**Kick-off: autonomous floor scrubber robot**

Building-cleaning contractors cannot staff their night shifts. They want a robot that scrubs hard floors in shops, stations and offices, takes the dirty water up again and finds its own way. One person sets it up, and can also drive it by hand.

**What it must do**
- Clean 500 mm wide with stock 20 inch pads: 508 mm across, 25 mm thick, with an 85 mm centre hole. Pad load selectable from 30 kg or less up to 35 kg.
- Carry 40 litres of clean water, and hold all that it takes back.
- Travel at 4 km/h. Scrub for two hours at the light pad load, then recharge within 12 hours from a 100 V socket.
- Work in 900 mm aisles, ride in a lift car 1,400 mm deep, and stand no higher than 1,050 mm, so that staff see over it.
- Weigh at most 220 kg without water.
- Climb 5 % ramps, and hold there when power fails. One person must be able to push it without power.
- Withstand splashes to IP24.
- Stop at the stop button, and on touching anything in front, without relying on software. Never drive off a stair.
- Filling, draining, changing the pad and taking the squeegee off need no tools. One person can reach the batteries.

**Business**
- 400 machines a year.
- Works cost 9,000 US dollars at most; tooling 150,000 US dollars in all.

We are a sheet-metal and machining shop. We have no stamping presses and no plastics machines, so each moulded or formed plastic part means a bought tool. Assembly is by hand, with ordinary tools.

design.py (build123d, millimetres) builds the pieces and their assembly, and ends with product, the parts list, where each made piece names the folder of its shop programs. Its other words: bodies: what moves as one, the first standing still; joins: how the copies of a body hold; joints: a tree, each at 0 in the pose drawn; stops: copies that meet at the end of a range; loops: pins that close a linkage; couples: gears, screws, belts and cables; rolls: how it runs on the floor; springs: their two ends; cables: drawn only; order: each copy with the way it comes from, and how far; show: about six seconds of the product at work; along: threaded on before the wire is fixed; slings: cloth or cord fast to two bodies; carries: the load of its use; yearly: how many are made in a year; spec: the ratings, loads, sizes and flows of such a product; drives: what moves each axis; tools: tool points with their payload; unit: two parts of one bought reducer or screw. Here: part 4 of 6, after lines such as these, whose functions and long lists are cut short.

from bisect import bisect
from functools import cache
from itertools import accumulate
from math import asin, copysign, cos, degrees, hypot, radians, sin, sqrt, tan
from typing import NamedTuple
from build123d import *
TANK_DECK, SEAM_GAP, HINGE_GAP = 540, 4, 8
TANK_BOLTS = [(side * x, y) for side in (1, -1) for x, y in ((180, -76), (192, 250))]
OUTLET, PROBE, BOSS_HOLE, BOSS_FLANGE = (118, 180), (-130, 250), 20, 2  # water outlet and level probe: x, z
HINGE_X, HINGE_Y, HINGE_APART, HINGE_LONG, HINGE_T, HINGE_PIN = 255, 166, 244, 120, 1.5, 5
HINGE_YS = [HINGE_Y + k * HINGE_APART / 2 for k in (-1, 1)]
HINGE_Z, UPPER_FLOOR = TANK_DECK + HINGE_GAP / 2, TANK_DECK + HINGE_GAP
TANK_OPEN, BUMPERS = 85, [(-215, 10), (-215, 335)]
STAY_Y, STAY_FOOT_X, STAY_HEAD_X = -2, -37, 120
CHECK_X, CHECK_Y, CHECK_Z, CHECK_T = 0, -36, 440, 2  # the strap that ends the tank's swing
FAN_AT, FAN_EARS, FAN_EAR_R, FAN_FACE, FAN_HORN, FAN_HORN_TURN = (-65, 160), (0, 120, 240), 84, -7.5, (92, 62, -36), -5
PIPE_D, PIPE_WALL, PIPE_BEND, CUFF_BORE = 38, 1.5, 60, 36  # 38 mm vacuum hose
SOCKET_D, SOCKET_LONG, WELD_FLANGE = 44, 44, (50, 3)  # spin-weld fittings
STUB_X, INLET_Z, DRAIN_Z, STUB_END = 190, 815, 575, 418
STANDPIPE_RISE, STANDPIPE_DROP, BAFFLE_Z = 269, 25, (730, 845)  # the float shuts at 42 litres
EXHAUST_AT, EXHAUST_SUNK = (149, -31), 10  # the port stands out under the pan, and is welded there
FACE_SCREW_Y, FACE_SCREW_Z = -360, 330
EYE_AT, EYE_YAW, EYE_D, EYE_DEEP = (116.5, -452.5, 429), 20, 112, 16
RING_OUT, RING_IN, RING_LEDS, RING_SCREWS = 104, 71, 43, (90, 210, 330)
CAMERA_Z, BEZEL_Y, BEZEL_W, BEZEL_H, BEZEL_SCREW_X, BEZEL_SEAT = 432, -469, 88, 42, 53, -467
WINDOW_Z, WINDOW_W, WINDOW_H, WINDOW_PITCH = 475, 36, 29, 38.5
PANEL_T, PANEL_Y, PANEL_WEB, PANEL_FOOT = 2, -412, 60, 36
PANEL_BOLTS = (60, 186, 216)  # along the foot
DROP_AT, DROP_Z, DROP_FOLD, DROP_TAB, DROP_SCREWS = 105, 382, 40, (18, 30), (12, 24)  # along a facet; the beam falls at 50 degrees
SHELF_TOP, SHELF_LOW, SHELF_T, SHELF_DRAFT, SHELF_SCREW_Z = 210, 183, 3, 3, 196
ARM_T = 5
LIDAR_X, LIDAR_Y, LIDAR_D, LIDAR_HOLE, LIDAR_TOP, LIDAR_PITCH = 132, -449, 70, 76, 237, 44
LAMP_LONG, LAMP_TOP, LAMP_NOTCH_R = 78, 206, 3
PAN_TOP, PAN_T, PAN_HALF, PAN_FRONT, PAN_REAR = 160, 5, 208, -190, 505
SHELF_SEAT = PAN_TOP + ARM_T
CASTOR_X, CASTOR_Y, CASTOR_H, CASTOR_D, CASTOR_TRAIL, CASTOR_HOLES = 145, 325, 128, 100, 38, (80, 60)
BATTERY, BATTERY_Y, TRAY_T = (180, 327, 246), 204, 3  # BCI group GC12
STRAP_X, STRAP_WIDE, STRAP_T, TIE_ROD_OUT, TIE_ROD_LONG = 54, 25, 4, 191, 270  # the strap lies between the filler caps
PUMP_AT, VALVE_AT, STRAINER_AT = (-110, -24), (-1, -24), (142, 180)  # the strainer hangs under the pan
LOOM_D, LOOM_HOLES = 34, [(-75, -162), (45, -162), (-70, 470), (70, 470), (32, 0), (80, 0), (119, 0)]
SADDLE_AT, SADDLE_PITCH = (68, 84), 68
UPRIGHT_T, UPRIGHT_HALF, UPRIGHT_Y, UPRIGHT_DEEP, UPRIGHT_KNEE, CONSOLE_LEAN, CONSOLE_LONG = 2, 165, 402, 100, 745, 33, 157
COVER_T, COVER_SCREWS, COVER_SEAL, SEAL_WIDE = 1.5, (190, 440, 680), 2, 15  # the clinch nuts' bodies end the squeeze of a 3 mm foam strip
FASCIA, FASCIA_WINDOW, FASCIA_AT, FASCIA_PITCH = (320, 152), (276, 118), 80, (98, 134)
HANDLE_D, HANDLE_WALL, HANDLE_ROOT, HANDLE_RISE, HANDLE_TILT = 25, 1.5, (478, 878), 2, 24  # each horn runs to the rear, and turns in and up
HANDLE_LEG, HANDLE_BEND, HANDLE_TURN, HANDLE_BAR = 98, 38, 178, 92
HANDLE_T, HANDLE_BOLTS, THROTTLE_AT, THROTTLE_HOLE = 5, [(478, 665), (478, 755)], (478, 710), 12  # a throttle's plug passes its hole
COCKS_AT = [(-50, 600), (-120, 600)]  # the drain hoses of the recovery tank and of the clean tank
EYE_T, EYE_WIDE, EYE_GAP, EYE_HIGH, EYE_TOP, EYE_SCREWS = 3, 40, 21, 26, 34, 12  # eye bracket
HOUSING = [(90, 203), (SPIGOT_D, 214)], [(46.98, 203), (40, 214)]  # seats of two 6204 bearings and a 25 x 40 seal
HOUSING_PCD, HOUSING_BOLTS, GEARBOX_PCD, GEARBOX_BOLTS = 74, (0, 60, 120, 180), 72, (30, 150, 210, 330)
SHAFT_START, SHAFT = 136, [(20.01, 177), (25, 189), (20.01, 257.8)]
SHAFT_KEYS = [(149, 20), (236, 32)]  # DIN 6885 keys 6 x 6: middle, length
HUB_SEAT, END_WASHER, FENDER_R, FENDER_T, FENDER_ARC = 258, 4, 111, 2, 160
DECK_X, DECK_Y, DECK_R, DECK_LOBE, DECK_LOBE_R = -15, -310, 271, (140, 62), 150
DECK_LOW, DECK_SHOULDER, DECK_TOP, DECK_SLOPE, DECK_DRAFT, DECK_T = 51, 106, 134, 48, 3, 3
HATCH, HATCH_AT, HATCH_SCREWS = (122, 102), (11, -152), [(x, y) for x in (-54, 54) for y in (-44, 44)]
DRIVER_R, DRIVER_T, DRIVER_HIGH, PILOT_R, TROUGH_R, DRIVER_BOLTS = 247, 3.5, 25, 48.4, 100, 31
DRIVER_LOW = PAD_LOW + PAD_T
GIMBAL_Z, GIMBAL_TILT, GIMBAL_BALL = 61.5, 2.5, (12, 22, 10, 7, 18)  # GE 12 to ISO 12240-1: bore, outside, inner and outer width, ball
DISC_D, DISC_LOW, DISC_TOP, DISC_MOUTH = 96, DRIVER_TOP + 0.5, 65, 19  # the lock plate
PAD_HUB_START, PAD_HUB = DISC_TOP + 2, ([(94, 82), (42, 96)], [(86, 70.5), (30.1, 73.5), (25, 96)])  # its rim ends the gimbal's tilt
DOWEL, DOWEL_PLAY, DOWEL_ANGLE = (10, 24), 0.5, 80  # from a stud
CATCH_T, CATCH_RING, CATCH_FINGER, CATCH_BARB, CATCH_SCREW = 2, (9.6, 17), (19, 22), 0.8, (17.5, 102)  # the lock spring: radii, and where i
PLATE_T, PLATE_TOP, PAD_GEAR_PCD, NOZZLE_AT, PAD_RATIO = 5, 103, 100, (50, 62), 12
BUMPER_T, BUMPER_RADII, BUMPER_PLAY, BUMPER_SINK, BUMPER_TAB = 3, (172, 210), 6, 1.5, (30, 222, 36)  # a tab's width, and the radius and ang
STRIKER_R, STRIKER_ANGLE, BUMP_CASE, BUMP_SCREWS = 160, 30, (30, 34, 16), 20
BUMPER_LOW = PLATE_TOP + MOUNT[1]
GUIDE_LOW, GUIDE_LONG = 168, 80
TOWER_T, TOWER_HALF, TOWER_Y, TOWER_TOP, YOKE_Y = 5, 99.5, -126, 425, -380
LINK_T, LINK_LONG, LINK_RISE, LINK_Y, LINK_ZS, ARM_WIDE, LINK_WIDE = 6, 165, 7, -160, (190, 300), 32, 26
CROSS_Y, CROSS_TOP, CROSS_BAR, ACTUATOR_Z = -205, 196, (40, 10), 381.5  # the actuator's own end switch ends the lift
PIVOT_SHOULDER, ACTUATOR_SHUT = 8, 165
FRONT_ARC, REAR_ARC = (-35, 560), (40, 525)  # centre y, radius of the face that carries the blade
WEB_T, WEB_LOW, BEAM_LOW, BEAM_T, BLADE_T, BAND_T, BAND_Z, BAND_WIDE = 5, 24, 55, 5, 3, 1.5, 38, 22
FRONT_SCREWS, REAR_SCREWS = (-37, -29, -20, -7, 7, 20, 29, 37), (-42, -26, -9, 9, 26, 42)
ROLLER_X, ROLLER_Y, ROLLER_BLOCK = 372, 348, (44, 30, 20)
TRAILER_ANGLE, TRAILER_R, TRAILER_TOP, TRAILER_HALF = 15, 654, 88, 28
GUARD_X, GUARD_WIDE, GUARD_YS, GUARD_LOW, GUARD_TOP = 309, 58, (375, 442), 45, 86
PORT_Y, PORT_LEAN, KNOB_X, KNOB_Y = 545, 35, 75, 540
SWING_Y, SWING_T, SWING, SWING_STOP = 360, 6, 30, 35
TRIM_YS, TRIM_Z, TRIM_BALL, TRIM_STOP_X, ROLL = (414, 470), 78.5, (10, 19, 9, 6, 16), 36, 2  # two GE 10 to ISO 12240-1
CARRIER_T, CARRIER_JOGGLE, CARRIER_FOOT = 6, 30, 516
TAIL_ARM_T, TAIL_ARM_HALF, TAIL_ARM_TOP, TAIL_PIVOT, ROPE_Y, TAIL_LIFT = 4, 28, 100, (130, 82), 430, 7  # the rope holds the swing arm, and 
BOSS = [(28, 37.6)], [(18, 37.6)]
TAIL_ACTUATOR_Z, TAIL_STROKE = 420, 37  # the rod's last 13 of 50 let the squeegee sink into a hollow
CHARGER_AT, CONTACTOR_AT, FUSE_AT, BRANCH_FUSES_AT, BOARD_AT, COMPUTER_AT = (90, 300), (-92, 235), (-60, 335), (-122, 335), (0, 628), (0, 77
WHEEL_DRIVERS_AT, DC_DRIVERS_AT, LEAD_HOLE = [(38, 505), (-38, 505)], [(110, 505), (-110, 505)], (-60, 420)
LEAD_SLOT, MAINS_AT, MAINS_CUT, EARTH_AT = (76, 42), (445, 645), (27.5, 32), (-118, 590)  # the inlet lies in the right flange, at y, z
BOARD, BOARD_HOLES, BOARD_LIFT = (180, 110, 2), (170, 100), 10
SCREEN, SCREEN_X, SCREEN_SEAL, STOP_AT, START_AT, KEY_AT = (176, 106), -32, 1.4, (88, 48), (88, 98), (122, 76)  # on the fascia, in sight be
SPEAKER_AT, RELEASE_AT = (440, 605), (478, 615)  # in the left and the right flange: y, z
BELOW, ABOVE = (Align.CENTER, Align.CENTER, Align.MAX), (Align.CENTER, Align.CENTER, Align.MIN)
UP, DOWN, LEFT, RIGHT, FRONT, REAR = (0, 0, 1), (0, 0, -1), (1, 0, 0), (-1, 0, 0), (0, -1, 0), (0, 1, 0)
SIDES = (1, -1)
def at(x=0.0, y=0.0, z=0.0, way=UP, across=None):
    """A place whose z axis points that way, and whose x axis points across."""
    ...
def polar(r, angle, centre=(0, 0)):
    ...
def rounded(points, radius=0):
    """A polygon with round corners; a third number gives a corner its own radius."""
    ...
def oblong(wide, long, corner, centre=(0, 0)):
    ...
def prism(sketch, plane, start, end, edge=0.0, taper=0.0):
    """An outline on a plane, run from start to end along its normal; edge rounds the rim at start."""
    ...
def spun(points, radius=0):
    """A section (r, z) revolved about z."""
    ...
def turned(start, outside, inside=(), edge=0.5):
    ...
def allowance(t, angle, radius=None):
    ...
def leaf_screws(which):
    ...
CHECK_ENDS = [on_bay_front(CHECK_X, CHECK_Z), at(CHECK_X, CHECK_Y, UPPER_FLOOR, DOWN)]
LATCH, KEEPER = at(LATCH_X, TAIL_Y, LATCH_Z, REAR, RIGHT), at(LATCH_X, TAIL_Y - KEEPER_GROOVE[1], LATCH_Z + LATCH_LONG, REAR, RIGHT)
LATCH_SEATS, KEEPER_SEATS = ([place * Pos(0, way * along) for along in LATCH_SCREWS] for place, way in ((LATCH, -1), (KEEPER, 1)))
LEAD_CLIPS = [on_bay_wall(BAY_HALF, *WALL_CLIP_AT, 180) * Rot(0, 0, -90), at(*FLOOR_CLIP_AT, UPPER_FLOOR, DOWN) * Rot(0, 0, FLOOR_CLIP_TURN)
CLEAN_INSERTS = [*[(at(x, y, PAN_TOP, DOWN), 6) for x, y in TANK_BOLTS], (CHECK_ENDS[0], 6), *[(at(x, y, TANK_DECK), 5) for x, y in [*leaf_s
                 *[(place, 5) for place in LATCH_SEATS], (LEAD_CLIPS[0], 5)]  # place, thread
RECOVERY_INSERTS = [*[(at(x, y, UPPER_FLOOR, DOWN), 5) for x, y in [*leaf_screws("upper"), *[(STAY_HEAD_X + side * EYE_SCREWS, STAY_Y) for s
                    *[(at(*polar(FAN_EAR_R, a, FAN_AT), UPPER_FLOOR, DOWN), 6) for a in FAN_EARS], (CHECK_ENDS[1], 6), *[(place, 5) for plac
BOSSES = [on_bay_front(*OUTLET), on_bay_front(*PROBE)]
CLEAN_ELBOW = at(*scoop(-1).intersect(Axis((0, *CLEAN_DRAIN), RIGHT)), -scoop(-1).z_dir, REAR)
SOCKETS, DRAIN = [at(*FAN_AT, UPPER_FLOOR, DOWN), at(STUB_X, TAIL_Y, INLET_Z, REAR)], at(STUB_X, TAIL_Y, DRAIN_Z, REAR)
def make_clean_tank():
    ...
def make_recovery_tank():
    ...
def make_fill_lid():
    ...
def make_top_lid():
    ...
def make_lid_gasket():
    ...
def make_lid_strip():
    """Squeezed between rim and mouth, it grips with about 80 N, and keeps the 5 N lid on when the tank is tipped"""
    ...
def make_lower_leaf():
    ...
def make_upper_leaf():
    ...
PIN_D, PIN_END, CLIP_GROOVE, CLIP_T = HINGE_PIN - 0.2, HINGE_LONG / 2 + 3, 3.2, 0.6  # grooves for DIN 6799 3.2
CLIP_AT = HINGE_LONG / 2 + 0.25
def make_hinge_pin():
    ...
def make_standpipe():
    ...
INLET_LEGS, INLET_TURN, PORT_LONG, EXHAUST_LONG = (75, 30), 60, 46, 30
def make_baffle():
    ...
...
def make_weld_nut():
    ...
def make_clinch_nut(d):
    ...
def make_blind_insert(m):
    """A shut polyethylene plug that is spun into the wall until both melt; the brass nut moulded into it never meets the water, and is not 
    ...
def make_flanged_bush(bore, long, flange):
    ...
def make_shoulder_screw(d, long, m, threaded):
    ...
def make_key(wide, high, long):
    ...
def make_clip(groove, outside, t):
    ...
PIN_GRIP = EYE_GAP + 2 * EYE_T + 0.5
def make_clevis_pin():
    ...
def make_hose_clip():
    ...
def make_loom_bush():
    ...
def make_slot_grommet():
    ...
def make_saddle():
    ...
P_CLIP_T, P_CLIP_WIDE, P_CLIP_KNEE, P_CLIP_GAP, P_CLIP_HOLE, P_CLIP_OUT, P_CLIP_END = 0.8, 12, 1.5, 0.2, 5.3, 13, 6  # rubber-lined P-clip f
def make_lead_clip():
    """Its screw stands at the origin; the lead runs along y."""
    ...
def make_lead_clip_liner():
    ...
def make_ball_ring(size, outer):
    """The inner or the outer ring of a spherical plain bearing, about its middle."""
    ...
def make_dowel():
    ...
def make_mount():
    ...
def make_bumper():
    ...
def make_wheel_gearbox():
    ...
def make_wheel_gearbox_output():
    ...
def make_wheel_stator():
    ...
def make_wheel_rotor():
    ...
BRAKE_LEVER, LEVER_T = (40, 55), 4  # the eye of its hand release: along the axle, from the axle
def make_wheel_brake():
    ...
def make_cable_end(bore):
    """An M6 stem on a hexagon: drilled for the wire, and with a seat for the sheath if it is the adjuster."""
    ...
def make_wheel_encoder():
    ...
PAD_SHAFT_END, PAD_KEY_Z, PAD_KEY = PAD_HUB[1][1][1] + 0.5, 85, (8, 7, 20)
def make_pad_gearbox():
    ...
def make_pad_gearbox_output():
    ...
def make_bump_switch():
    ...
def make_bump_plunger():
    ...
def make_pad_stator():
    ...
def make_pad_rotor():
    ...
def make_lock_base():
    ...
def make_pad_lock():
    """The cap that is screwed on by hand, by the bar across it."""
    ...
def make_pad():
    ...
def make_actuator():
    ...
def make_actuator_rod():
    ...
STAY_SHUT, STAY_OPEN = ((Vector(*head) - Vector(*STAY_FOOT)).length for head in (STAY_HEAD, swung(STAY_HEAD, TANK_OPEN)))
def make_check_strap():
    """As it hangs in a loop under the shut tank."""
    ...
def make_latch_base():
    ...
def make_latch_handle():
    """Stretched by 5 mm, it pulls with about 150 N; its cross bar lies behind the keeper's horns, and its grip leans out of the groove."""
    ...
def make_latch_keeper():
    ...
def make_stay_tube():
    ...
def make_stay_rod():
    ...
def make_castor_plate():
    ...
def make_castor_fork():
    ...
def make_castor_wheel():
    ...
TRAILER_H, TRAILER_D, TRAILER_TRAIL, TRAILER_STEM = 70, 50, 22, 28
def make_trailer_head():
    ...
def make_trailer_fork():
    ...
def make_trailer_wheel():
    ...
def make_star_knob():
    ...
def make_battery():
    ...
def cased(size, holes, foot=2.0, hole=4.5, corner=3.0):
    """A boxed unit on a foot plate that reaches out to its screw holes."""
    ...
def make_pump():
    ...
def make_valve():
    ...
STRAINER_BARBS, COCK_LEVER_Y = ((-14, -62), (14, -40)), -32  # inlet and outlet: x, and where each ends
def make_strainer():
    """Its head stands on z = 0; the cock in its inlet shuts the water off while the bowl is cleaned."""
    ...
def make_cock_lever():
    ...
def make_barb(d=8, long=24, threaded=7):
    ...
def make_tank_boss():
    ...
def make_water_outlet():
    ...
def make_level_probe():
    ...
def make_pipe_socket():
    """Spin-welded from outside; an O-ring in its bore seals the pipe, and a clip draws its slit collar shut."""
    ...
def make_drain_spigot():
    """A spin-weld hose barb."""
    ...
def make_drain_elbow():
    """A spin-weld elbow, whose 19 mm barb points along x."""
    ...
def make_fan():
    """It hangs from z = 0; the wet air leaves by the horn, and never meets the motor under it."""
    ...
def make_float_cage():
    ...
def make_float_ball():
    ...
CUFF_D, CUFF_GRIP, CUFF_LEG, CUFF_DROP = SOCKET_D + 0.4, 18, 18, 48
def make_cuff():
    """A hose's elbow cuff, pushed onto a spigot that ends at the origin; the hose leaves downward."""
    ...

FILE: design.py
COCK_Y, COCK_DROP, COCK_CLIP_T, COCK_DS = 27, 60, 0.8, (44, 28)


def make_drain_cock(d):
    """Its shoulder sits on a clip, whose foot lies at the origin; the hose comes from below."""
    y = d / 2 + COCK_Y - COCK_DS[0] / 2
    with BuildPart() as cock:
        add(turned(-COCK_DROP, [(d, 10), (d + 4, 66)], edge=2).moved(Pos(0, y)))
        add(prism(oblong(14, 50, 6, (0, 36)), Plane.XZ, -y - d / 2, -y - d / 2 - 12))
        add(make_ring(0.75 * d, 0, -COCK_DROP, 20).moved(Pos(0, y)), mode=Mode.SUBTRACT)
    return cock.part


def make_cock_clip(d):
    y = d / 2 + COCK_Y - COCK_DS[0] / 2
    with BuildPart() as clip:
        with BuildSketch():
            for inside, mode in ((0, Mode.ADD), (COCK_CLIP_T, Mode.SUBTRACT)):
                with Locations((0, y)):
                    Circle(d / 2 - 0.1 + COCK_CLIP_T - inside, mode=mode)
                with Locations((0, inside)):
                    Rectangle(14 - 2 * inside, 10, align=(Align.CENTER, Align.MIN), mode=mode)
            with Locations((0, y + d / 4)):
                Rectangle(0.82 * d, d, align=(Align.CENTER, Align.MIN), mode=Mode.SUBTRACT)
        extrude(amount=10, both=True)
        Cylinder(2.25, 4, rotation=(90, 0, 0), mode=Mode.SUBTRACT)
    return clip.part


def make_port_cuff():
    return turned(-CUFF_GRIP, [(CUFF_D, 24)], [(CUFF_BORE, 0), (33, 24)], edge=0.8)


def make_lidar():
    low = SHELF_SEAT
    with BuildPart() as lidar:
        add(spun([(0, low, 0), (LIDAR_D / 2, low, 2), (LIDAR_D / 2, SHELF_TOP + 3, 1), (30, SHELF_TOP + 3, 0), (33, LIDAR_TOP - 7, 0),  # the window widens upward
                  (LIDAR_D / 2 - 1, LIDAR_TOP - 7, 0.5), (LIDAR_D / 2 - 1, LIDAR_TOP - 2, 3), (20, LIDAR_TOP, 20), (0, LIDAR_TOP, 0)]))
        with Locations([(k * LIDAR_PITCH / 2, 0, low) for k in SIDES]):
            Cylinder(2, 9, align=ABOVE, mode=Mode.SUBTRACT)
    return lidar.part


def make_lamp():
    """An amber marker lamp: y up from its seat, z out through the ribbed lens."""
    low, top = SHELF_LOW - SHELF_SEAT, LAMP_TOP - SHELF_SEAT - 0.5
    with BuildPart() as lamp:
        add([prism(oblong(LAMP_LONG, top - low, 3.5, (0, (top + low) / 2)), Plane.XY, -24, 2), prism(oblong(64, low + 2, 0, (0, low / 2 + 1)), Plane.XY, -24, -12)])
        with Locations([(7 * k, (top + low) / 2, 2) for k in range(-4, 5)]):
            Box(1.2, top, 1.2, mode=Mode.SUBTRACT)
        with Locations([(0, (top + low) / 2 + 4 * k, 2) for k in SIDES]):
            Box(LAMP_LONG, 1.2, 1.2, mode=Mode.SUBTRACT)
        with Locations([at(*p, REAR) for p in LAMP_SCREWS]):
            Cylinder(2, 9, align=ABOVE, mode=Mode.SUBTRACT)
    return lamp.part


def optic(size, pitch, lenses):
    """A camera's case with two tapped holes in its back and lens barrels (x, d, proud) in front."""
    with BuildPart() as case:
        Box(*size, align=ABOVE)
        fillet(case.edges().filter_by(Axis.Z), 3)
        for x, d, proud in lenses:
            add(turned(size[2] - 1, [(d, size[2] + proud)], [(0.6 * d, size[2] + proud)], edge=0.3).moved(Pos(x, 0)))
        with Locations([(k * pitch / 2, 0) for k in SIDES]):
            Cylinder(1.5, 8, align=ABOVE, mode=Mode.SUBTRACT)
    return case.part


def make_camera():
    with BuildPart() as camera:
        add(optic((40, 25, 48), CAMERA_PITCH, [(0, 16, 5)]))
        with Locations((0, 0, 48)):  # the four screws of its front
            with GridLocations(32, 14, 2, 2):
                Cone(1.9, 1.3, 1.3, align=ABOVE)
    return camera.part


def make_depth_sensor():
    return optic((104, 26, 48), DEPTH_PITCH, [(k * WINDOW_PITCH, 14, 1) for k in (-1, 0, 1)])


DROP_CASE, DROP_LENS = (18, 28, 12), DROP_TAB[1] + 3


def make_drop_sensor():
    """It stands on its tab and looks along y."""
    with BuildPart() as sensor:
        with Locations((0, DROP_LENS - 1 - DROP_CASE[1] / 2)):
            Box(*DROP_CASE, align=ABOVE)
        fillet(sensor.edges().filter_by(Axis.Y), 1.5)
        add([make_ring(6, 0, -1, 0).moved(at(k * 4, DROP_LENS, DROP_CASE[2] / 2, REAR)) for k in SIDES])
        with Locations([(0, y) for y in DROP_SCREWS]):
            Cylinder(1.5, 6, align=ABOVE, mode=Mode.SUBTRACT)
    return sensor.part


def make_junction_box():
    return cased((56, 70, 24), [(0, k * JUNCTION[2] / 2) for k in SIDES], 4)


def make_sonar():
    return turned(-26, [(22.2, -1), (14, 0.5)], edge=0.5)


def make_screen():
    with BuildPart() as screen:  # its four bosses end at z = 0, and set the squeeze of the seal on its glass
        with BuildSketch(Plane.XY.offset(-SCREEN_SEAL)):
            Rectangle(*SCREEN)
        extrude(amount=-16)
        with BuildSketch(Plane.XY.offset(-SCREEN_SEAL)):
            RectangleRounded(198, 92, 4)
        extrude(amount=-7)
        with Locations(SCREEN_SCREWS):
            Cylinder(4, 2, align=BELOW)
            Cylinder(1.5, 8, align=BELOW, mode=Mode.SUBTRACT)
    return screen.part


def make_speaker():
    with BuildPart() as speaker:
        add(spun([(0, -3), (24, 0), (27, 0), (27, -5), (14, -14), (14, -22), (0, -22)]))
        with BuildSketch():
            SlotCenterToCenter(64, 12)
            Circle(24, mode=Mode.SUBTRACT)
            with Locations(SPEAKER_SCREWS):
                Circle(1.5, mode=Mode.SUBTRACT)
        extrude(amount=-6)
    return speaker.part


def make_switch_body(collar):
    """A 22 mm panel switch to IEC 60947-5-1; its collar seats at z = 0."""
    with BuildPart() as body:
        add(turned(-14, [(22, 0), (29.5, collar)], edge=0.8))
        with Locations((0, 0, -13)):
            Box(15, 15, 30, align=BELOW)
    return body.part


def make_stop_head():
    return spun([(0, 11, 0), (9, 11, 0), (9, 20, 0), (20, 22, 1), (20, 35, 4), (0, 39, 0)])


def make_start_cap():
    return turned(7, [(22, 10)], edge=1)


def make_switch_key():
    with BuildPart() as key:
        with BuildSketch(Plane.XZ):
            with Locations((0, 28)):
                RectangleRounded(22, 22, 6)
                Circle(2.5, mode=Mode.SUBTRACT)
            with Locations((0, 15)):
                Rectangle(8, 6)
        extrude(amount=1.5, both=True)
    return key.part


def make_release_handle():
    with BuildPart() as handle:
        add([make_ring(8, 0, 7, 24), turned(-25, [(14, 25)], edge=2).moved(at(0, 0, 28, LEFT))])
    return handle.part


def make_throttle():
    with BuildPart() as throttle:  # a collar on the bar, along z, with a lever under the grip
        add(turned(0, [(38, THROTTLE_LONG)], [(HANDLE_D, THROTTLE_LONG)], edge=2))
        add(prism(rounded([(-16, 3, 0), (-16, 13, 0), (-25, 18, 3), (-29, 64, 2), (-34, 64, 2), (-32, 7, 6)]), Plane.YZ, -6, 6))
    return throttle.part


# ---------------------------------------------------------------- places

def spread(places, offsets):
    """Each of the places, moved in its own frame by each of the offsets."""
    return [place * (offset if isinstance(offset, Location) else Pos(*offset)) for place in places for offset in offsets]


def heading(start, end, axis):
    """A place at start that looks toward end, with its y along the axis of its pin."""
    way = Vector(end) - Vector(start)
    return at(*start, way, Vector(axis).cross(way))


def on_upright(x, z, out=0.0):
    return at(x, UPRIGHT_Y + UPRIGHT_T + out, z, REAR, RIGHT)


def on_cover(x, z, out=0.0):
    return at(x, UPRIGHT_BACK + out, z, REAR, RIGHT)


def on_console(x, along, out=0.0):
    deep, z = console_point(along)
    return at(x, UPRIGHT_Y + deep, z, (0, *polar(1, CONSOLE_LEAN)), RIGHT) * Pos(0, 0, out)


def on_side(side, y, z, out=0.0):
    """A place on the outside of one of the upright's flanges, with x upward."""
    return at(side * (UPRIGHT_HALF + out), y, z, (side, 0, 0), UP)


def horn(side):
    """The root of a handle: y runs along its leg, and it turns in against x."""
    leg = Vector(0, *polar(1, HANDLE_RISE))
    outward = Vector(side, 0, 0).rotate(Axis((0, 0, 0), leg), side * HANDLE_TILT)
    return at(side * (HANDLE_X + HANDLE_D / 2), *HANDLE_ROOT, outward.cross(leg), outward)


def inside_flange(side, unit):
    return at(*on_flange(side, unit[0], PANEL_T), unit[1], (-side, 0, 0), (0, -side, 0))


def under_drop_tab(side):
    """The underside of a facet's tab, with y down along it."""
    (x, y), half = polar(DROP_AT, EYE_YAW, (PANEL_WEB, PANEL_Y)), allowance(PANEL_T, DROP_FOLD) / 2
    facet = at(side * x, y, DROP_Z + half, (*polar(1, 90 + side * EYE_YAW), 0), (*polar(1, side * EYE_YAW), 0))
    return facet * Pos(0, 0, -PANEL_T) * Rot(-DROP_FOLD, 0, 0) * Pos(0, -half, 2 * PANEL_T)


def on_hoop(arc, r, angle, inward):
    return at(*polar(r, 90 + angle, (0, arc[0])), BAND_Z, (*polar(-1 if inward else 1, 90 + angle), 0), UP)


def point(place, x=0.0, y=0.0, z=0.0):
    return [round(v, 3) for v in (place * Pos(x, y, z)).position]


OVER = Rot(180, 0, 0)
PAN_LOW = PAN_TOP - PAN_T
CASTORS = [Pos(side * CASTOR_X, CASTOR_Y, CASTOR_H) for side in SIDES]
CASTOR_AXLES = spread(CASTORS, [at(0, CASTOR_TRAIL, CASTOR_D / 2 - CASTOR_H, LEFT)])
BEARING_SEATS = spread(AXLES, [(0, 0, SHAFT[0][1] - 14), (0, 0, SHAFT[1][1])])
BRAKES = [axle * Rot(0, 0, -90 * side) for axle, side in zip(AXLES, SIDES)]  # their levers point to the rear
CABLE_ENDS = spread(BRAKES, [(0, BRAKE_LEVER[1], BRAKE_LEVER[0] + LEVER_T / 2 + 9)])

LINK_WAY = (0, *polar(1, 180 - LINK_RISE))
LIFT_ARMS, LEVEL_LINKS = ([at(DECK_X + side * LINK_X, LINK_Y, z, (side, 0, 0), LINK_WAY) for side in SIDES] for z in LINK_ZS)
TAIL_LUGS = [at(side * LUG_X, *TAIL_PIVOT, (side, 0, 0), (0, side, 0)) for side in SIDES]
PIVOTS = spread(LIFT_ARMS + LEVEL_LINKS, [(0, 0), (LINK_LONG, 0)]) + TAIL_LUGS
PIVOT_NUTS = [p * at(0, 0, -1.5 - t, DOWN) for p, t in zip(PIVOTS, [TOWER_T] * 8 + [TAIL_ARM_T] * 2)]
STUDS = spread([DECK], DRIVER_SCREWS)
GIMBAL = DECK * Pos(0, 0, GIMBAL_Z)
GUIDES = spread([DECK], [(*p, GUIDE_LOW) for p in POSTS])
POST_FEET = spread([DECK], [(*p, PLATE_TOP) for p in POSTS])

EYE_BRACKETS = [at(DECK_X, TOWER_Y - TOWER_T, ACTUATOR_Z, FRONT), at(DECK_X, CROSS_Y, CROSS_TOP), on_upright(0, TAIL_ACTUATOR_Z),
                at(STAY_FOOT_X, STAY_Y, PAN_TOP, UP, REAR), at(STAY_HEAD_X, STAY_Y, UPPER_FLOOR, DOWN, REAR)]
LIFT_HEAD, LIFT_FOOT, TAIL_HEAD, STAY_LOW, STAY_HIGH = (point(bracket, z=EYE_HIGH) for bracket in EYE_BRACKETS)
CLEVIS_PINS = spread(EYE_BRACKETS, [at(EYE_GAP / 2 + EYE_T, 0, EYE_HIGH, LEFT)])
ACTUATORS = [heading(LIFT_HEAD, LIFT_FOOT, LEFT), at(*TAIL_HEAD, DOWN, FRONT)]
ACTUATOR_RODS = [ACTUATORS[0] * Pos(0, 0, (Vector(LIFT_FOOT) - Vector(LIFT_HEAD)).length), ACTUATORS[1] * Pos(0, 0, ACTUATOR_SHUT + TAIL_STROKE)]
STAY = heading(STAY_HIGH, STAY_LOW, REAR)

SWING_TOP = BEAM_TOP + SWING_T
TRIMS = [Pos(0, y, TRIM_Z) for y in TRIM_YS]
TRAILERS = [Pos(*polar(TRAILER_R, 90 - side * TRAILER_ANGLE, (0, FRONT_ARC[0]))) * Rot(0, 0, -side * TRAILER_ANGLE) for side in SIDES]
TRAILER_HEADS = [Pos(*point(trailer, z=TRAILER_H)) for trailer in TRAILERS]
TRAILER_AXLES = spread(TRAILER_HEADS, [at(0, TRAILER_TRAIL, TRAILER_D / 2 - TRAILER_H, LEFT)])
ROLLERS = [Pos(side * ROLLER_X, ROLLER_Y, BEAM_TOP) for side in SIDES]
PORT = at(0, PORT_Y, BEAM_TOP, (0, *polar(1, 90 - PORT_LEAN)))
BLADE_SCREWS = [*[on_hoop(FRONT_ARC, FRONT_BAND.r, a, True) for a in FRONT_SCREWS], *[on_hoop(REAR_ARC, REAR_BAND.r + BAND_T, a, False) for a in REAR_SCREWS]]

CAMERA, DEPTH_SENSOR = (at(0, PANEL_Y, z, FRONT) for z in (CAMERA_Z, WINDOW_Z))
DROP_SENSORS, JUNCTIONS = [under_drop_tab(side) for side in SIDES], [inside_flange(side, JUNCTION) for side in SIDES]
DROP_SEATS, BOX_SEATS = spread(DROP_SENSORS, [at(0, y, -PANEL_T, DOWN) for y in DROP_SCREWS]), spread(JUNCTIONS, [(0, k * JUNCTION[2] / 2) for k in SIDES])
PANEL_NUTS = [*[inside_flange(side, (PANEL_EAR, FACE_SCREW_Z)) for side in SIDES], *spread(BOX_SEATS, [at(0, 0, -PANEL_T, DOWN)])]
FACET_X, FACET_Y = polar(PANEL_HOLE[0], EYE_YAW, (PANEL_WEB, PANEL_Y))
LOOM_BUSHES = [*[Pos(*p, PAN_TOP) for p in LOOM_HOLES], *[at(side * FACET_X, FACET_Y, PANEL_HOLE[1], (*polar(1, 90 + side * EYE_YAW), 0)) * Pos(0, 0, PANEL_T) for side in SIDES]]
LIDARS = [Pos(side * LIDAR_X, LIDAR_Y) for side in SIDES]
PANEL_SCREWS = [Pos(*on_flange(side, along, 22), SHELF_SEAT + PANEL_T) for along in PANEL_BOLTS for side in SIDES]

BATTERIES = [Pos(0, BATTERY_Y + side * (BATTERY[0] + 1) / 2, PAN_TOP + TRAY_T) * Rot(0, 0, 90 * side) for side in SIDES]
BATTERY_TOP = PAN_TOP + TRAY_T + BATTERY[2]
HINGE_PINS = [at(HINGE_X, y, HINGE_Z, way) for y, way in zip(HINGE_YS, (FRONT, REAR))]
FAN, STANDPIPE_FOOT = Pos(*FAN_AT, UPPER_FLOOR), UPPER_FLOOR - 18
FLOAT_CAGE = Pos(FAN_AT[0], FAN_AT[1] - 2 * PIPE_BEND, STANDPIPE_FOOT + STANDPIPE_RISE - STANDPIPE_DROP)
FLOAT_BALL = FLOAT_CAGE * Pos(0, 0, -61)
INLET_CUFF, DRAIN_CUFF = Pos(STUB_X, STUB_END, INLET_Z), at(STUB_X, STUB_END, DRAIN_Z, REAR, UP)
COCKS = [Pos(x, UPRIGHT_BACK + COVER_SEAL + COVER_T, z) for x, z in COCKS_AT]
FAN_CUFF, EXHAUST_CUFF = FAN * Rot(0, 0, FAN_HORN_TURN) * at(*FAN_HORN, LEFT, UP), at(*EXHAUST_AT, PAN_TOP + EXHAUST_LONG - EXHAUST_SUNK, UP, REAR)
STRAIGHT_CUFFS = [PORT * Pos(0, 0, PORT_LONG), FAN_CUFF, EXHAUST_CUFF, DRAIN_CUFF]
HOSE_CLIPS = [*spread(SOCKETS, [Pos(0, 0, 7 - SOCKET_LONG) * Rot(0, 0, 180)]), INLET_CUFF * at(0, -CUFF_GRIP / 2, 0, REAR, UP), *spread([DRAIN_CUFF, FAN_CUFF, EXHAUST_CUFF], [(0, 0, -CUFF_GRIP / 2)])]
PUMP, VALVE, STRAINER = Pos(*PUMP_AT, PAN_TOP), Pos(*VALVE_AT, PAN_TOP), at(*STRAINER_AT, PAN_LOW, DOWN, RIGHT)
PUMP_SCREWS = [Pos(x, y, PAN_TOP + 2) for name in ("pump", "valve") for x, y in WATER_SCREWS[name]]

HANDLES = [horn(side) for side in SIDES]
HANDLE_BARS = [p * at(*HANDLE_KNEE, 0, (*polar(1, 90 + HANDLE_TURN), 0), UP) for p in HANDLES]
THROTTLES = [p * at(0, 0, HANDLE_BAR - 2, DOWN) * Rot(0, 0, -THROTTLE_TURN * side) for p, side in zip(HANDLE_BARS, SIDES)]
HANDLE_CAPS = [*spread(HANDLE_BARS, [(0, 0, HANDLE_BAR)]), *spread(HANDLES, [at(way=FRONT)])]
HANDLE_SCREWS = [on_side(side, *p, HANDLE_T) for side in SIDES for p in HANDLE_BOLTS]
FASCIA_PLACE, DOOR, SPEAKER = on_console(0, FASCIA_AT, COVER_SEAL), on_cover(0, 0, COVER_SEAL), on_side(1, *SPEAKER_AT, -UPRIGHT_T)
SCREEN_PLACE = on_console(SCREEN_X, FASCIA_AT, COVER_SEAL)
SWITCHES = [*[on_console(*p, COVER_SEAL + COVER_T) for p in (STOP_AT, START_AT, KEY_AT)], on_side(-1, *RELEASE_AT)]
LEAD_GROMMETS = [on_side(side, *THROTTLE_AT) for side in SIDES]
COVER_SEATS = spread([DOOR], [(*p, COVER_T) for p in LIP_SCREWS + APRON_SCREWS])

UPRIGHT_NUTS = [*[on_upright(*p) * at(0, 0, -UPRIGHT_T, DOWN) for p in UNIT_SCREWS], *[on_cover(*p) for p in LIP_SCREWS]]
HOOD_NUTS = [*[on_cover(*p) for p in APRON_SCREWS], *spread([on_console(0, FASCIA_AT)], FASCIA_SCREWS)]
MAINS = at(-UPRIGHT_HALF, *MAINS_AT, RIGHT, FRONT)
BOARD_PLACE = on_upright(*BOARD_AT, BOARD_LIFT)


if __name__ == "__main__":
    assembly = Compound(children=[
        Pos(0, 0, PAN_LOW) * make_frame_pan(),  # Frame pan-1
        Pos(0, CASTOR_Y, CASTOR_H) * make_castor_channel(),  # Castor channel-1
        at(DECK_X, TOWER_Y, PAN_TOP, FRONT) * make_lift_tower(),  # Lift tower-1
        *[p * make_tail_lug() for p in TAIL_LUGS],  # Tail lug
        on_upright(0, 0, -UPRIGHT_T) * make_upright(),  # Upright-1
        on_cover(0, 0, -UPRIGHT_T) * make_hood(),  # Console hood-1
        Pos(*EXHAUST_AT, PAN_LOW - EXHAUST_SUNK) * make_exhaust_port(),  # Exhaust port-1
        *[p * make_clinch_nut(4) for p in UPRIGHT_NUTS + PANEL_NUTS + HOOD_NUTS],  # Clinch nut
        *[on_upright(*p, -UPRIGHT_T) * OVER * make_clinch_nut(3) for p in BOARD_POSTS],  # Small clinch nut
        *[Pos(x, CASTOR_Y + y, CASTOR_H + CHANNEL_T) * make_weld_nut() for x, y in CASTOR_BOLTS],  # Weld nut
        *[p * make_loom_bush() for p in LOOM_BUSHES],  # Cable grommet
        on_upright(*LEAD_HOLE) * make_slot_grommet(),  # Slot grommet-1
        *[at(side * SADDLE_AT[0], SADDLE_AT[1], PAN_LOW, DOWN) * make_saddle() for side in SIDES],  # Loom saddle
        *[at(x, y, PAN_LOW - 1.5, DOWN) * make_screw("ISO7380", 4, 6) for x, y in SADDLE_SCREWS],  # Saddle screw
        *[p * make_castor_plate() for p in CASTORS],  # Castor plate
        *[p * make_castor_fork() for p in CASTORS],  # Castor fork
        *[p * make_castor_wheel() for p in CASTOR_AXLES],  # Castor wheel
        *[at(x, CASTOR_Y + y, CASTOR_H - 3, DOWN) * make_screw("ISO7380", 8, 16) for x, y in CASTOR_BOLTS],  # Castor screw, thread lock

        *[p * make_bearing_housing() for p in AXLES],  # Bearing housing
        *[p * make_wheel_shaft() for p in AXLES],  # Wheel shaft
        *[p * make_ring(28.6, 20, 0, 14) for p in BEARING_SEATS],  # Bearing inner ring
        *[p * make_ring(47, 28.8, 0, 14) for p in BEARING_SEATS],  # Bearing outer ring
        *[p * make_seal_sleeve() for p in AXLES],  # Seal sleeve
        *[p * make_ring(40, 25, 0, 7) for p in spread(AXLES, [(0, 0, HOUSING[0][1][1] - 7)])],  # Shaft seal
        *[p * make_key(6, 6, SHAFT_KEYS[0][1]) for p in spread(AXLES, [at(0, 6.5, SHAFT_KEYS[0][0], REAR, UP)])],  # Gearbox key
        *[p * make_key(6, 6, SHAFT_KEYS[1][1]) for p in spread(AXLES, [at(0, 6.5, SHAFT_KEYS[1][0], REAR, UP)])],  # Wheel key
        *[p * make_wheel_gearbox() for p in AXLES],  # Wheel gearbox
        *[p * make_wheel_gearbox_output() for p in AXLES],  # Wheel gearbox output
        *[p * make_wheel_stator() for p in AXLES],  # Wheel motor stator
        *[p * make_wheel_rotor() for p in AXLES],  # Wheel motor rotor
        *[p * make_wheel_brake() for p in BRAKES],  # Wheel brake
        CABLE_ENDS[0] * make_cable_end(2),  # Wire terminal-1
        CABLE_ENDS[1] * make_cable_end(5),  # Sheath adjuster-1
        *[p * make_nut(6, 3.2) for p in spread(CABLE_ENDS, [(0, 0, -9)])],  # Adjuster nut
        *[p * make_wheel_encoder() for p in AXLES],  # Wheel encoder
        *[p * make_screw("ISO4762", 6, 50) for p in spread(AXLES, [(*polar(GEARBOX_PCD / 2, a), HOUSING_FACE - GEARBOX_SINK) for a in GEARBOX_BOLTS])],  # Gearbox screw
        *[p * make_fender_plate() for p in spread(AXLES, [(0, 0, PAN_HALF)])],  # Fender plate
        *[p * make_fender() for p in AXLES],  # Fender
        *[p * make_screw("ISO4762", 8, 20) for p in spread(AXLES, [(*polar(HOUSING_PCD / 2, a), PAN_HALF + FENDER_T) for a in HOUSING_BOLTS])],  # Drive screw, thread lock
        *[p * make_hub_core() for p in AXLES],  # Hub core
        *[p * make_wheel_hub() for p in AXLES],  # Wheel hub
        *[p * make_tyre() for p in AXLES],  # Tyre
        *[p * make_ring(32, 8.4, 0, END_WASHER) for p in spread(AXLES, [(0, 0, HUB_SEAT)])],  # Wheel washer
        *[p * make_screw("ISO4762", 8, 20) for p in spread(AXLES, [(0, 0, HUB_SEAT + END_WASHER)])],  # Wheel bolt, thread lock

        *[p * make_lift_arm() for p in (LIFT_ARMS[0], LIFT_ARMS[1] * at(0, 0, LINK_T, DOWN))],  # Lift arm
        Pos(DECK_X, CROSS_Y, CROSS_TOP - CROSS_BAR[1]) * make_cross_bar(),  # Cross bar-1
        *[p * make_level_link() for p in LEVEL_LINKS],  # Level link
        *[p * OVER * make_flanged_bush(10, 7, 18) for p in PIVOTS],  # Pivot bush
        *[p * make_shoulder_screw(10, PIVOT_SHOULDER, 8, 13) for p in spread(PIVOTS, [(0, 0, -1.5)])],  # Pivot screw, thread lock
        *[p * make_nut(8) for p in PIVOT_NUTS],  # Pivot nut
        at(DECK_X, YOKE_Y, 0, REAR, RIGHT) * make_yoke(),  # Yoke-1
        *[p * make_guide_tube() for p in GUIDES],  # Guide tube
        *[p * make_ring(18, 16.03, 0, 15) for p in spread(GUIDES, [(0, 0, 0), (0, 0, GUIDE_LONG - 15)])],  # Guide bush
        *[p * make_eye_bracket() for p in EYE_BRACKETS],  # Eye bracket
        *[p * make_screw("ISO7380", 5, 10) for p in spread(EYE_BRACKETS[1:2] + EYE_BRACKETS[3:], [(0, k * EYE_SCREWS, EYE_T) for k in SIDES])],  # Bracket screw, thread lock
        *[p * make_screw("ISO7380", 5, 8) for p in spread(EYE_BRACKETS[:1], [(0, k * EYE_SCREWS, EYE_T) for k in SIDES])],  # Tower screw, thread lock
        *[p * make_screw("ISO7380", 5, 12) for p in spread(EYE_BRACKETS[2:3], [(0, k * EYE_SCREWS, EYE_T) for k in SIDES])],  # Bracket bolt
        *[p * OVER * make_lock_nut(5) for p in spread(EYE_BRACKETS[2:3], [(0, k * EYE_SCREWS, -UPRIGHT_T) for k in SIDES])],  # Bracket nut
        *[p * make_clevis_pin() for p in CLEVIS_PINS],  # Clevis pin
        *[p * make_clip(5, 11, 0.7) for p in spread(CLEVIS_PINS, [(0, 0, -PIN_GRIP - 0.725)])],  # Clevis clip
        *[p * make_actuator() for p in ACTUATORS],  # Actuator
        *[p * make_actuator_rod() for p in ACTUATOR_RODS],  # Actuator rod

        DECK * Pos(0, 0, PLATE_TOP - PLATE_T) * make_deck_plate(),  # Deck plate-1
        *[p * make_guide_post() for p in POST_FEET],  # Guide post
        *[p * make_deck_spring() for p in POST_FEET],  # Deck spring
        *[p * make_ring(24, 8.4, 0, 2) for p in spread(GUIDES, [(0, 0, GUIDE_LONG)])],  # Post washer
        *[p * make_screw("ISO4762", 8, 20) for p in spread(POST_FEET, [at(0, 0, -PLATE_T, DOWN)]) + spread(GUIDES, [(0, 0, GUIDE_LONG + 2)])],  # Post screw, thread lock
        DECK * make_pad_gearbox(),  # Pad gearbox-1
        DECK * make_pad_gearbox_output(),  # Pad gearbox output-1
        DECK * make_pad_stator(),  # Pad motor stator-1
        DECK * make_pad_rotor(),  # Pad motor rotor-1
        *[DECK * at(*p, PLATE_TOP - PLATE_T, DOWN) * make_screw("ISO4762", 8, 20) for p in PAD_GEAR_BOLTS],  # Pad motor screw, thread lock
        DECK * at(0, 8.5, PAD_KEY_Z, REAR, UP) * make_key(*PAD_KEY),  # Pad key-1
        DECK * make_pad_hub(),  # Pad hub-1
        *[DECK * Pos(*p, PAD_HUB[0][0][1] - DOWEL[1]) * make_dowel() for p in DOWELS],  # Drive dowel
        DECK * make_gimbal_pin(),  # Gimbal pin-1
        GIMBAL * make_ball_ring(GIMBAL_BALL, False),  # Gimbal ball-1
        GIMBAL * make_ball_ring(GIMBAL_BALL, True),  # Gimbal race-1
        DECK * make_lock_plate(),  # Lock plate-1
        DECK * Pos(0, 0, DISC_TOP) * make_lock_spring(),  # Lock spring-1
        *[DECK * Pos(*p, DISC_TOP + CATCH_T) * make_screw("ISO7380", 4, 12) for p in CATCH_SCREWS],  # Catch screw
        GIMBAL * at(0, 0, -GIMBAL_BALL[2] / 2, DOWN) * make_ring(16, 8.4, 0, 1.6),  # Pad washer-1
        GIMBAL * at(0, 0, -GIMBAL_BALL[2] / 2 - 1.6, DOWN) * make_screw("ISO7380", 8, 35),  # Pad bolt, thread lock-1
        DECK * make_pad_driver(),  # Pad driver-1
        *[p * make_drive_stud() for p in STUDS],  # Drive stud
        DECK * make_ring(2 * DRIVER_R - 4, 2 * TROUGH_R + 10, DRIVER_LOW - 0.8, DRIVER_LOW),  # Hook facing-1
        DECK * make_pad(),  # Pad-1
        DECK * make_lock_base(),  # Pad lock base-1
        DECK * make_pad_lock(),  # Pad lock-1
        *[DECK * at(*p, DRIVER_LOW - 3, DOWN) * make_ring(15, 5.3, 0, 1.2) for p in DRIVER_SCREWS],  # Pad lock washer
        *[DECK * at(*p, DRIVER_LOW - 4.2, DOWN) * make_screw("ISO7380", 5, 12) for p in DRIVER_SCREWS],  # Pad lock screw, thread lock
        DECK * Pos(*NOZZLE_AT, PLATE_TOP) * make_barb(),  # Water nozzle-1
        *[DECK * Pos(*p, PLATE_TOP) * make_mount() for p in MOUNTS],  # Bumper mount
        *[DECK * at(*p, PLATE_TOP - PLATE_T, DOWN) * make_screw("ISO7380", 6, 10) for p in MOUNTS],  # Mount screw, thread lock
        *[DECK * p * make_bump_switch() for p in BUMP_SWITCHES],  # Bumper switch
        *[DECK * p * at(0, 0, BUMP_CASE[2] / 2, REAR) * make_bump_plunger() for p in BUMP_SWITCHES],  # Bumper switch plunger
        *[DECK * p * Pos(0, 0, BUMP_CASE[2]) * make_screw("ISO7380", 4, 20) for p in BUMP_SEATS],  # Switch screw, thread lock
        DECK * Pos(0, 0, BUMPER_LOW) * make_bumper_ring(),  # Bumper ring-1
        *[DECK * Pos(*p, BUMPER_LOW + BUMPER_T) * make_screw("ISO7380", 6, 8) for p in MOUNTS],  # Ring screw, thread lock
        *[DECK * p * at(0, 0, -DECK_T - BUMPER_T, DOWN) * make_clinch_nut(4) for p in DECK_SCREW_SEATS],  # Ring clinch nut
        DECK * make_deck_cover(),  # Deck cover-1
        *[DECK * p * make_screw("ISO7380", 4, 10) for p in DECK_SCREW_SEATS],  # Deck cover screw
        DECK * Pos(*HATCH_AT, DECK_TOP) * make_hatch(),  # Hatch-1
        *[DECK * p * make_ring(4, 3, -DECK_T, 0) for p in HATCH_SEATS],  # Hatch insert
        *[DECK * p * make_screw("ISO7380", 3, 6) for p in spread(HATCH_SEATS, [(0, 0, 2)])],  # Hatch screw

        Pos(0, 0, TAIL_ARM_TOP - TAIL_ARM_T) * make_tail_arm(),  # Tail arm-1
        Pos(0, SWING_Y, SWING_TOP + 1) * make_swing_boss(),  # Swing boss-1
        *[p * make_flanged_bush(16, 12, 24) for p in (at(0, SWING_Y, SWING_TOP + 1, DOWN), at(0, SWING_Y, SWING_TOP + 1 + BOSS[0][0][1]))],  # Swing bush
        Pos(0, SWING_Y, SWING_TOP) * make_shoulder_screw(16, 40, 12, 18),  # Swing pin-1
        at(0, SWING_Y, BEAM_TOP, DOWN) * make_nut(12),  # Swing nut, thread lock-1
        Pos(0, 0, BEAM_TOP) * make_swing_arm(),  # Swing arm-1
        Pos(0, SWING_Y - SWING_STOP, SWING_TOP) * make_screw("ISO4762", 8, 16),  # Swing stop-1
        at(0, SWING_Y - SWING_STOP, BEAM_TOP, DOWN) * make_nut(8),  # Stop nut-1
        *[Pos(side * TRIM_STOP_X, TRIM_YS[0], SWING_TOP) * make_screw("ISO4762", 8, 10) for side in SIDES],  # Roll stop, thread lock
        *[at(0, y, BEAM_TOP, DOWN) * make_screw("ISO4762", 10, 35) for y in TRIM_YS],  # Trim stud, thread lock
        *[p * at(0, 0, -TRIM_BALL[2] / 2, DOWN) * make_nut(10, 5) for p in TRIMS],  # Trim nut
        *[p * make_ball_ring(TRIM_BALL, False) for p in TRIMS],  # Trim ball
        *[p * make_ball_ring(TRIM_BALL, True) for p in TRIMS],  # Trim race
        *[p * Pos(0, 0, TRIM_BALL[2] / 2) * make_nut(10) for p in TRIMS],  # Trim lock nut
        Pos(0, 0, BEAM_TOP) * make_carrier(),  # Beam carrier-1
        *[Pos(side * KNOB_X, KNOB_Y, BEAM_TOP + CARRIER_T) * make_star_knob() for side in SIDES],  # Star knob
        Pos(0, 0, BEAM_LOW) * make_beam(),  # Squeegee beam-1
        *[at(side * KNOB_X, KNOB_Y, BEAM_LOW, DOWN) * make_weld_nut() for side in SIDES],  # Beam nut
        *[Pos(side * GUARD_X, sum(GUARD_YS) / 2, GUARD_TOP - 2) * make_end_guard() for side in SIDES],  # End guard
        Pos(0, FRONT_ARC[0]) * make_front_web(),  # Front web-1
        Pos(0, REAR_ARC[0]) * make_rear_web(),  # Rear web-1
        PORT * make_suction_port(),  # Suction port-1
        *[p * make_port_cuff() for p in STRAIGHT_CUFFS],  # Port cuff
        Pos(0, FRONT_ARC[0]) * make_front_blade(),  # Front blade-1
        Pos(0, REAR_ARC[0]) * make_rear_blade(),  # Rear blade-1
        Pos(0, FRONT_ARC[0]) * make_front_band(),  # Front band-1
        Pos(0, REAR_ARC[0]) * make_rear_band(),  # Rear band-1
        *[p * make_screw("ISO7380", 5, 10) for p in BLADE_SCREWS],  # Blade screw
        *[p * make_castor_bracket() for p in spread(TRAILERS, [(0, 0, TRAILER_TOP - 2)])],  # Castor bracket
        *[p * make_trailer_head() for p in TRAILER_HEADS],  # Squeegee castor stem
        *[p * make_trailer_fork() for p in TRAILER_HEADS],  # Squeegee castor fork
        *[p * make_trailer_wheel() for p in TRAILER_AXLES],  # Squeegee castor wheel
        *[p * make_nut(8) for p in spread(TRAILERS, [at(0, 0, TRAILER_TOP - 2, DOWN), (0, 0, TRAILER_TOP)])],  # Height nut
        *[p * make_roller_block() for p in spread(ROLLERS, [(0, 0, -BEAM_T)])],  # Roller block
        *[p * make_wall_roller() for p in spread(ROLLERS, [(0, 0, 0.25)])],  # Wall roller
        *[p * make_shoulder_screw(10, 20, 8, 16) for p in ROLLERS],  # Roller screw

        Pos(0, 0, PAN_TOP) * make_left_shelf_arm(),  # Left shelf arm-1
        Pos(0, 0, PAN_TOP) * make_right_shelf_arm(),  # Right shelf arm-1
        *[p * make_lidar() for p in LIDARS],  # Lidar
        *[p * make_screw("ISO7380", 4, 12) for p in spread(LIDARS, [at(k * LIDAR_PITCH / 2, 0, PAN_TOP, DOWN) for k in SIDES])],  # Lidar screw
        *[p * make_lamp() for p in LAMPS],  # Amber lamp
        *[p * make_screw("ISO7380", 4, 12) for p in spread(LAMPS, [at(x, -ARM_T, z, FRONT) for x, _, z in LAMP_SCREWS])],  # Lamp screw
        Pos(0, 0, 0) * make_shelf_cover(),  # Shelf cover-1
        *[p * make_ring(8, 4.1, SHELF_WASHER - 1, SHELF_WASHER) for p in SHELF_SCREWS],  # Shelf washer
        *[p * Pos(0, 0, SHELF_WASHER) * make_screw("ISO7380", 4, 10) for p in SHELF_SCREWS],  # Shelf screw
        at(0, PANEL_Y, 0, REAR, RIGHT) * make_sensor_panel(),  # Sensor panel-1
        *[p * make_screw("ISO4762", 5, 8) for p in PANEL_SCREWS[:2]],  # Arm screw, thread lock
        *[p * make_screw("ISO4762", 5, 12) for p in PANEL_SCREWS[2:]],  # Panel screw, thread lock
        CAMERA * make_camera(),  # Camera-1
        DEPTH_SENSOR * make_depth_sensor(),  # Depth sensor-1
        *[p * at(k * pitch / 2, 0, -PANEL_T, DOWN) * make_screw("ISO7380", 3, 8) for p, pitch in ((CAMERA, CAMERA_PITCH), (DEPTH_SENSOR, DEPTH_PITCH)) for k in SIDES],  # Camera screw
        *[p * make_drop_sensor() for p in DROP_SENSORS],  # Drop sensor
        *[p * make_screw("ISO7380", 3, 6) for p in DROP_SEATS],  # Drop sensor screw
        *[p * make_junction_box() for p in JUNCTIONS],  # Junction box
        *[p * Pos(0, 0, 4) * make_screw("ISO7380", 4, 8) for p in BOX_SEATS],  # Junction box screw

        Pos(0, 0, 0) * make_face_cover(),  # Face cover-1
        *[p * make_screw("ISO7380", 4, 8) for p in FACE_SCREWS],  # Face screw
        *[p * make_eye_housing() for p in EYES],  # Eye housing
        *[p * make_ring_board() for p in spread(EYES, [(0, 0, RING_FLOOR)])],  # Ring board
        *[p * make_screw("TAPPING", 2.9, 9.5) for p in spread(EYES, [(*polar(RING_LEDS, a), RING_FLOOR + 1.6) for a in RING_SCREWS])],  # Ring board screw
        *[p * make_diffuser() for p in spread(EYES, [(0, 0, -4)])],  # Light diffuser
        *[p * make_eye_lens() for p in spread(EYES, [(0, 0, -2)])],  # Eye lens
        BEZEL * make_camera_bezel(),  # Camera bezel-1
        *[p * make_screw("TAPPING", 2.9, 9.5) for p in BEZEL_SCREWS],  # Bezel screw
        Pos(0, 0, 0) * make_sensor_window(),  # Sensor window-1
        *[p * make_sonar_sleeve() for p in SONARS],  # Sonar sleeve
        *[p * make_sonar() for p in SONARS],  # Ultrasonic sensor

        Pos(0, 0, 0) * make_clean_tank(),  # Clean tank-1
        Pos(0, 0, 0) * make_fill_lid(),  # Fill lid-1
        *[p * make_blind_insert(6) for p, m in CLEAN_INSERTS + RECOVERY_INSERTS if m == 6],  # Large insert
        *[p * make_blind_insert(5) for p, m in CLEAN_INSERTS + RECOVERY_INSERTS if m == 5],  # Small insert
        *[at(x, y, PAN_LOW, DOWN) * make_screw("ISO4762", 6, 16) for x, y in TANK_BOLTS],  # Tank bolt
        *[p * make_tank_boss() for p in BOSSES],  # Tank boss
        BOSSES[0] * Pos(0, 0, BOSS_FLANGE) * make_water_outlet(),  # Water outlet-1
        BOSSES[1] * Pos(0, 0, BOSS_FLANGE) * make_level_probe(),  # Level probe-1
        CLEAN_ELBOW * make_drain_elbow(),  # Drain elbow-1
        STRAINER * make_strainer(),  # Strainer-1

        STRAINER * at(STRAINER_BARBS[0][0], COCK_LEVER_Y, 13, RIGHT) * make_cock_lever(),  # Strainer cock lever-1
        *[at(x, y, PAN_LOW - 2, DOWN) * make_screw("ISO7380", 4, 6) for x, y in WATER_SCREWS["strainer"]],  # Strainer screw, thread lock
        VALVE * make_valve(),  # Water valve-1
        PUMP * make_pump(),  # Water pump-1
        *[p * make_screw("ISO7380", 4, 8) for p in PUMP_SCREWS],  # Pump screw
        at(0, BATTERY_Y, PAN_TOP, DOWN) * make_battery_tray(),  # Battery tray-1
        *[p * make_battery() for p in BATTERIES],  # Battery
        Pos(STRAP_X, BATTERY_Y, BATTERY_TOP) * make_battery_strap(),  # Battery strap-1
        *[Pos(x, y, PAN_LOW + TIE_ROD_LONG) * make_ring(6, 0, -TIE_ROD_LONG, 0) for x, y in TIE_RODS],  # Tie rod
        *[Pos(x, y, z) * make_lock_nut(6) for z in (PAN_TOP, BATTERY_TOP + STRAP_T) for x, y in TIE_RODS],  # Strap nut
        *[Pos(x, y, TANK_DECK) * make_bumper() for x, y in BUMPERS],  # Rubber buffer
        *[Pos(x, y, TANK_DECK + 3) * make_screw("ISO7380", 5, 10) for x, y in BUMPERS],  # Buffer screw

        Pos(HINGE_X, HINGE_Y, TANK_DECK) * make_lower_leaf(),  # Lower hinge leaf-1
        at(HINGE_X, HINGE_Y, UPPER_FLOOR, DOWN) * make_upper_leaf(),  # Upper hinge leaf-1
        *[p * make_screw("ISO7380", 5, 10) for p in [at(x, y, TANK_DECK + HINGE_T) for x, y in leaf_screws("lower")] + [at(x, y, UPPER_FLOOR - HINGE_T, DOWN) for x, y in leaf_screws("upper")]],  # Hinge screw
        *[p * make_hinge_pin() for p in HINGE_PINS],  # Hinge pin
        *[p * make_clip(CLIP_GROOVE, 7, CLIP_T) for p in spread(HINGE_PINS, [(0, 0, k * (CLIP_AT + 0.05 + CLIP_T / 2) - CLIP_T / 2) for k in SIDES])],  # Hinge clip
        STAY * make_stay_tube(),  # Gas spring tube-1
        STAY * Pos(0, 0, STAY_SHUT) * make_stay_rod(),  # Gas spring rod-1
        Pos(0, 0, 0) * make_check_strap(),  # Check strap-1
        *[p * make_ring(18, 6.4, CHECK_T, CHECK_T + 1.6) for p in CHECK_ENDS],  # Check strap washer
        *[p * Pos(0, 0, CHECK_T + 1.6) * make_screw("ISO7380", 6, 12) for p in CHECK_ENDS],  # Check strap screw
        LATCH * make_latch_base(),  # Latch base-1
        LATCH * make_latch_handle(),  # Latch handle-1
        KEEPER * make_latch_keeper(),  # Latch keeper-1
        *[p * Pos(0, 0, 2) * make_screw("ISO7380", 5, 10) for p in LATCH_SEATS + KEEPER_SEATS],  # Latch screw
        Pos(0, 0, 0) * make_recovery_tank(),  # Recovery tank-1
        Pos(0, 0, 0) * make_top_lid(),  # Top lid-1
        Pos(0, 0, 0) * make_lid_gasket(),  # Lid gasket-1
        Pos(0, 0, 0) * make_lid_strip(),  # Lid strip-1
        *[p * make_pipe_socket() for p in SOCKETS],  # Pipe socket
        *[p * make_hose_clip() for p in HOSE_CLIPS],  # Hose clip
        SOCKETS[0] * make_ring(WELD_FLANGE[0], PIPE_D + 1, WELD_FLANGE[1], WELD_FLANGE[1] + 6.4),  # Fan gasket-1
        FAN * make_fan(),  # Suction fan-1
        *[FAN * at(*polar(FAN_EAR_R, a), -12, DOWN) * make_screw("ISO4762", 6, 20) for a in FAN_EARS],  # Fan screw, thread lock
        *[p * make_lead_clip() for p in LEAD_CLIPS],  # Lead clip
        *[p * make_lead_clip_liner() for p in LEAD_CLIPS],  # Lead clip liner
        *[p * Pos(0, 0, 2 * P_CLIP_T + P_CLIP_GAP) * make_screw("ISO7380", 5, 10) for p in LEAD_CLIPS],  # Lead clip screw
        Pos(*FAN_AT, STANDPIPE_FOOT) * make_standpipe(),  # Standpipe-1
        Pos(FAN_AT[0], FAN_AT[1] - PIPE_BEND) * make_baffle(),  # Baffle-1
        FLOAT_CAGE * make_float_cage(),  # Float cage-1
        FLOAT_BALL * make_float_ball(),  # Float ball-1
        INLET_CUFF * make_inlet_elbow(),  # Inlet elbow-1
        DRAIN * make_drain_spigot(),  # Drain spigot-1
        INLET_CUFF * make_cuff(),  # Elbow cuff-1
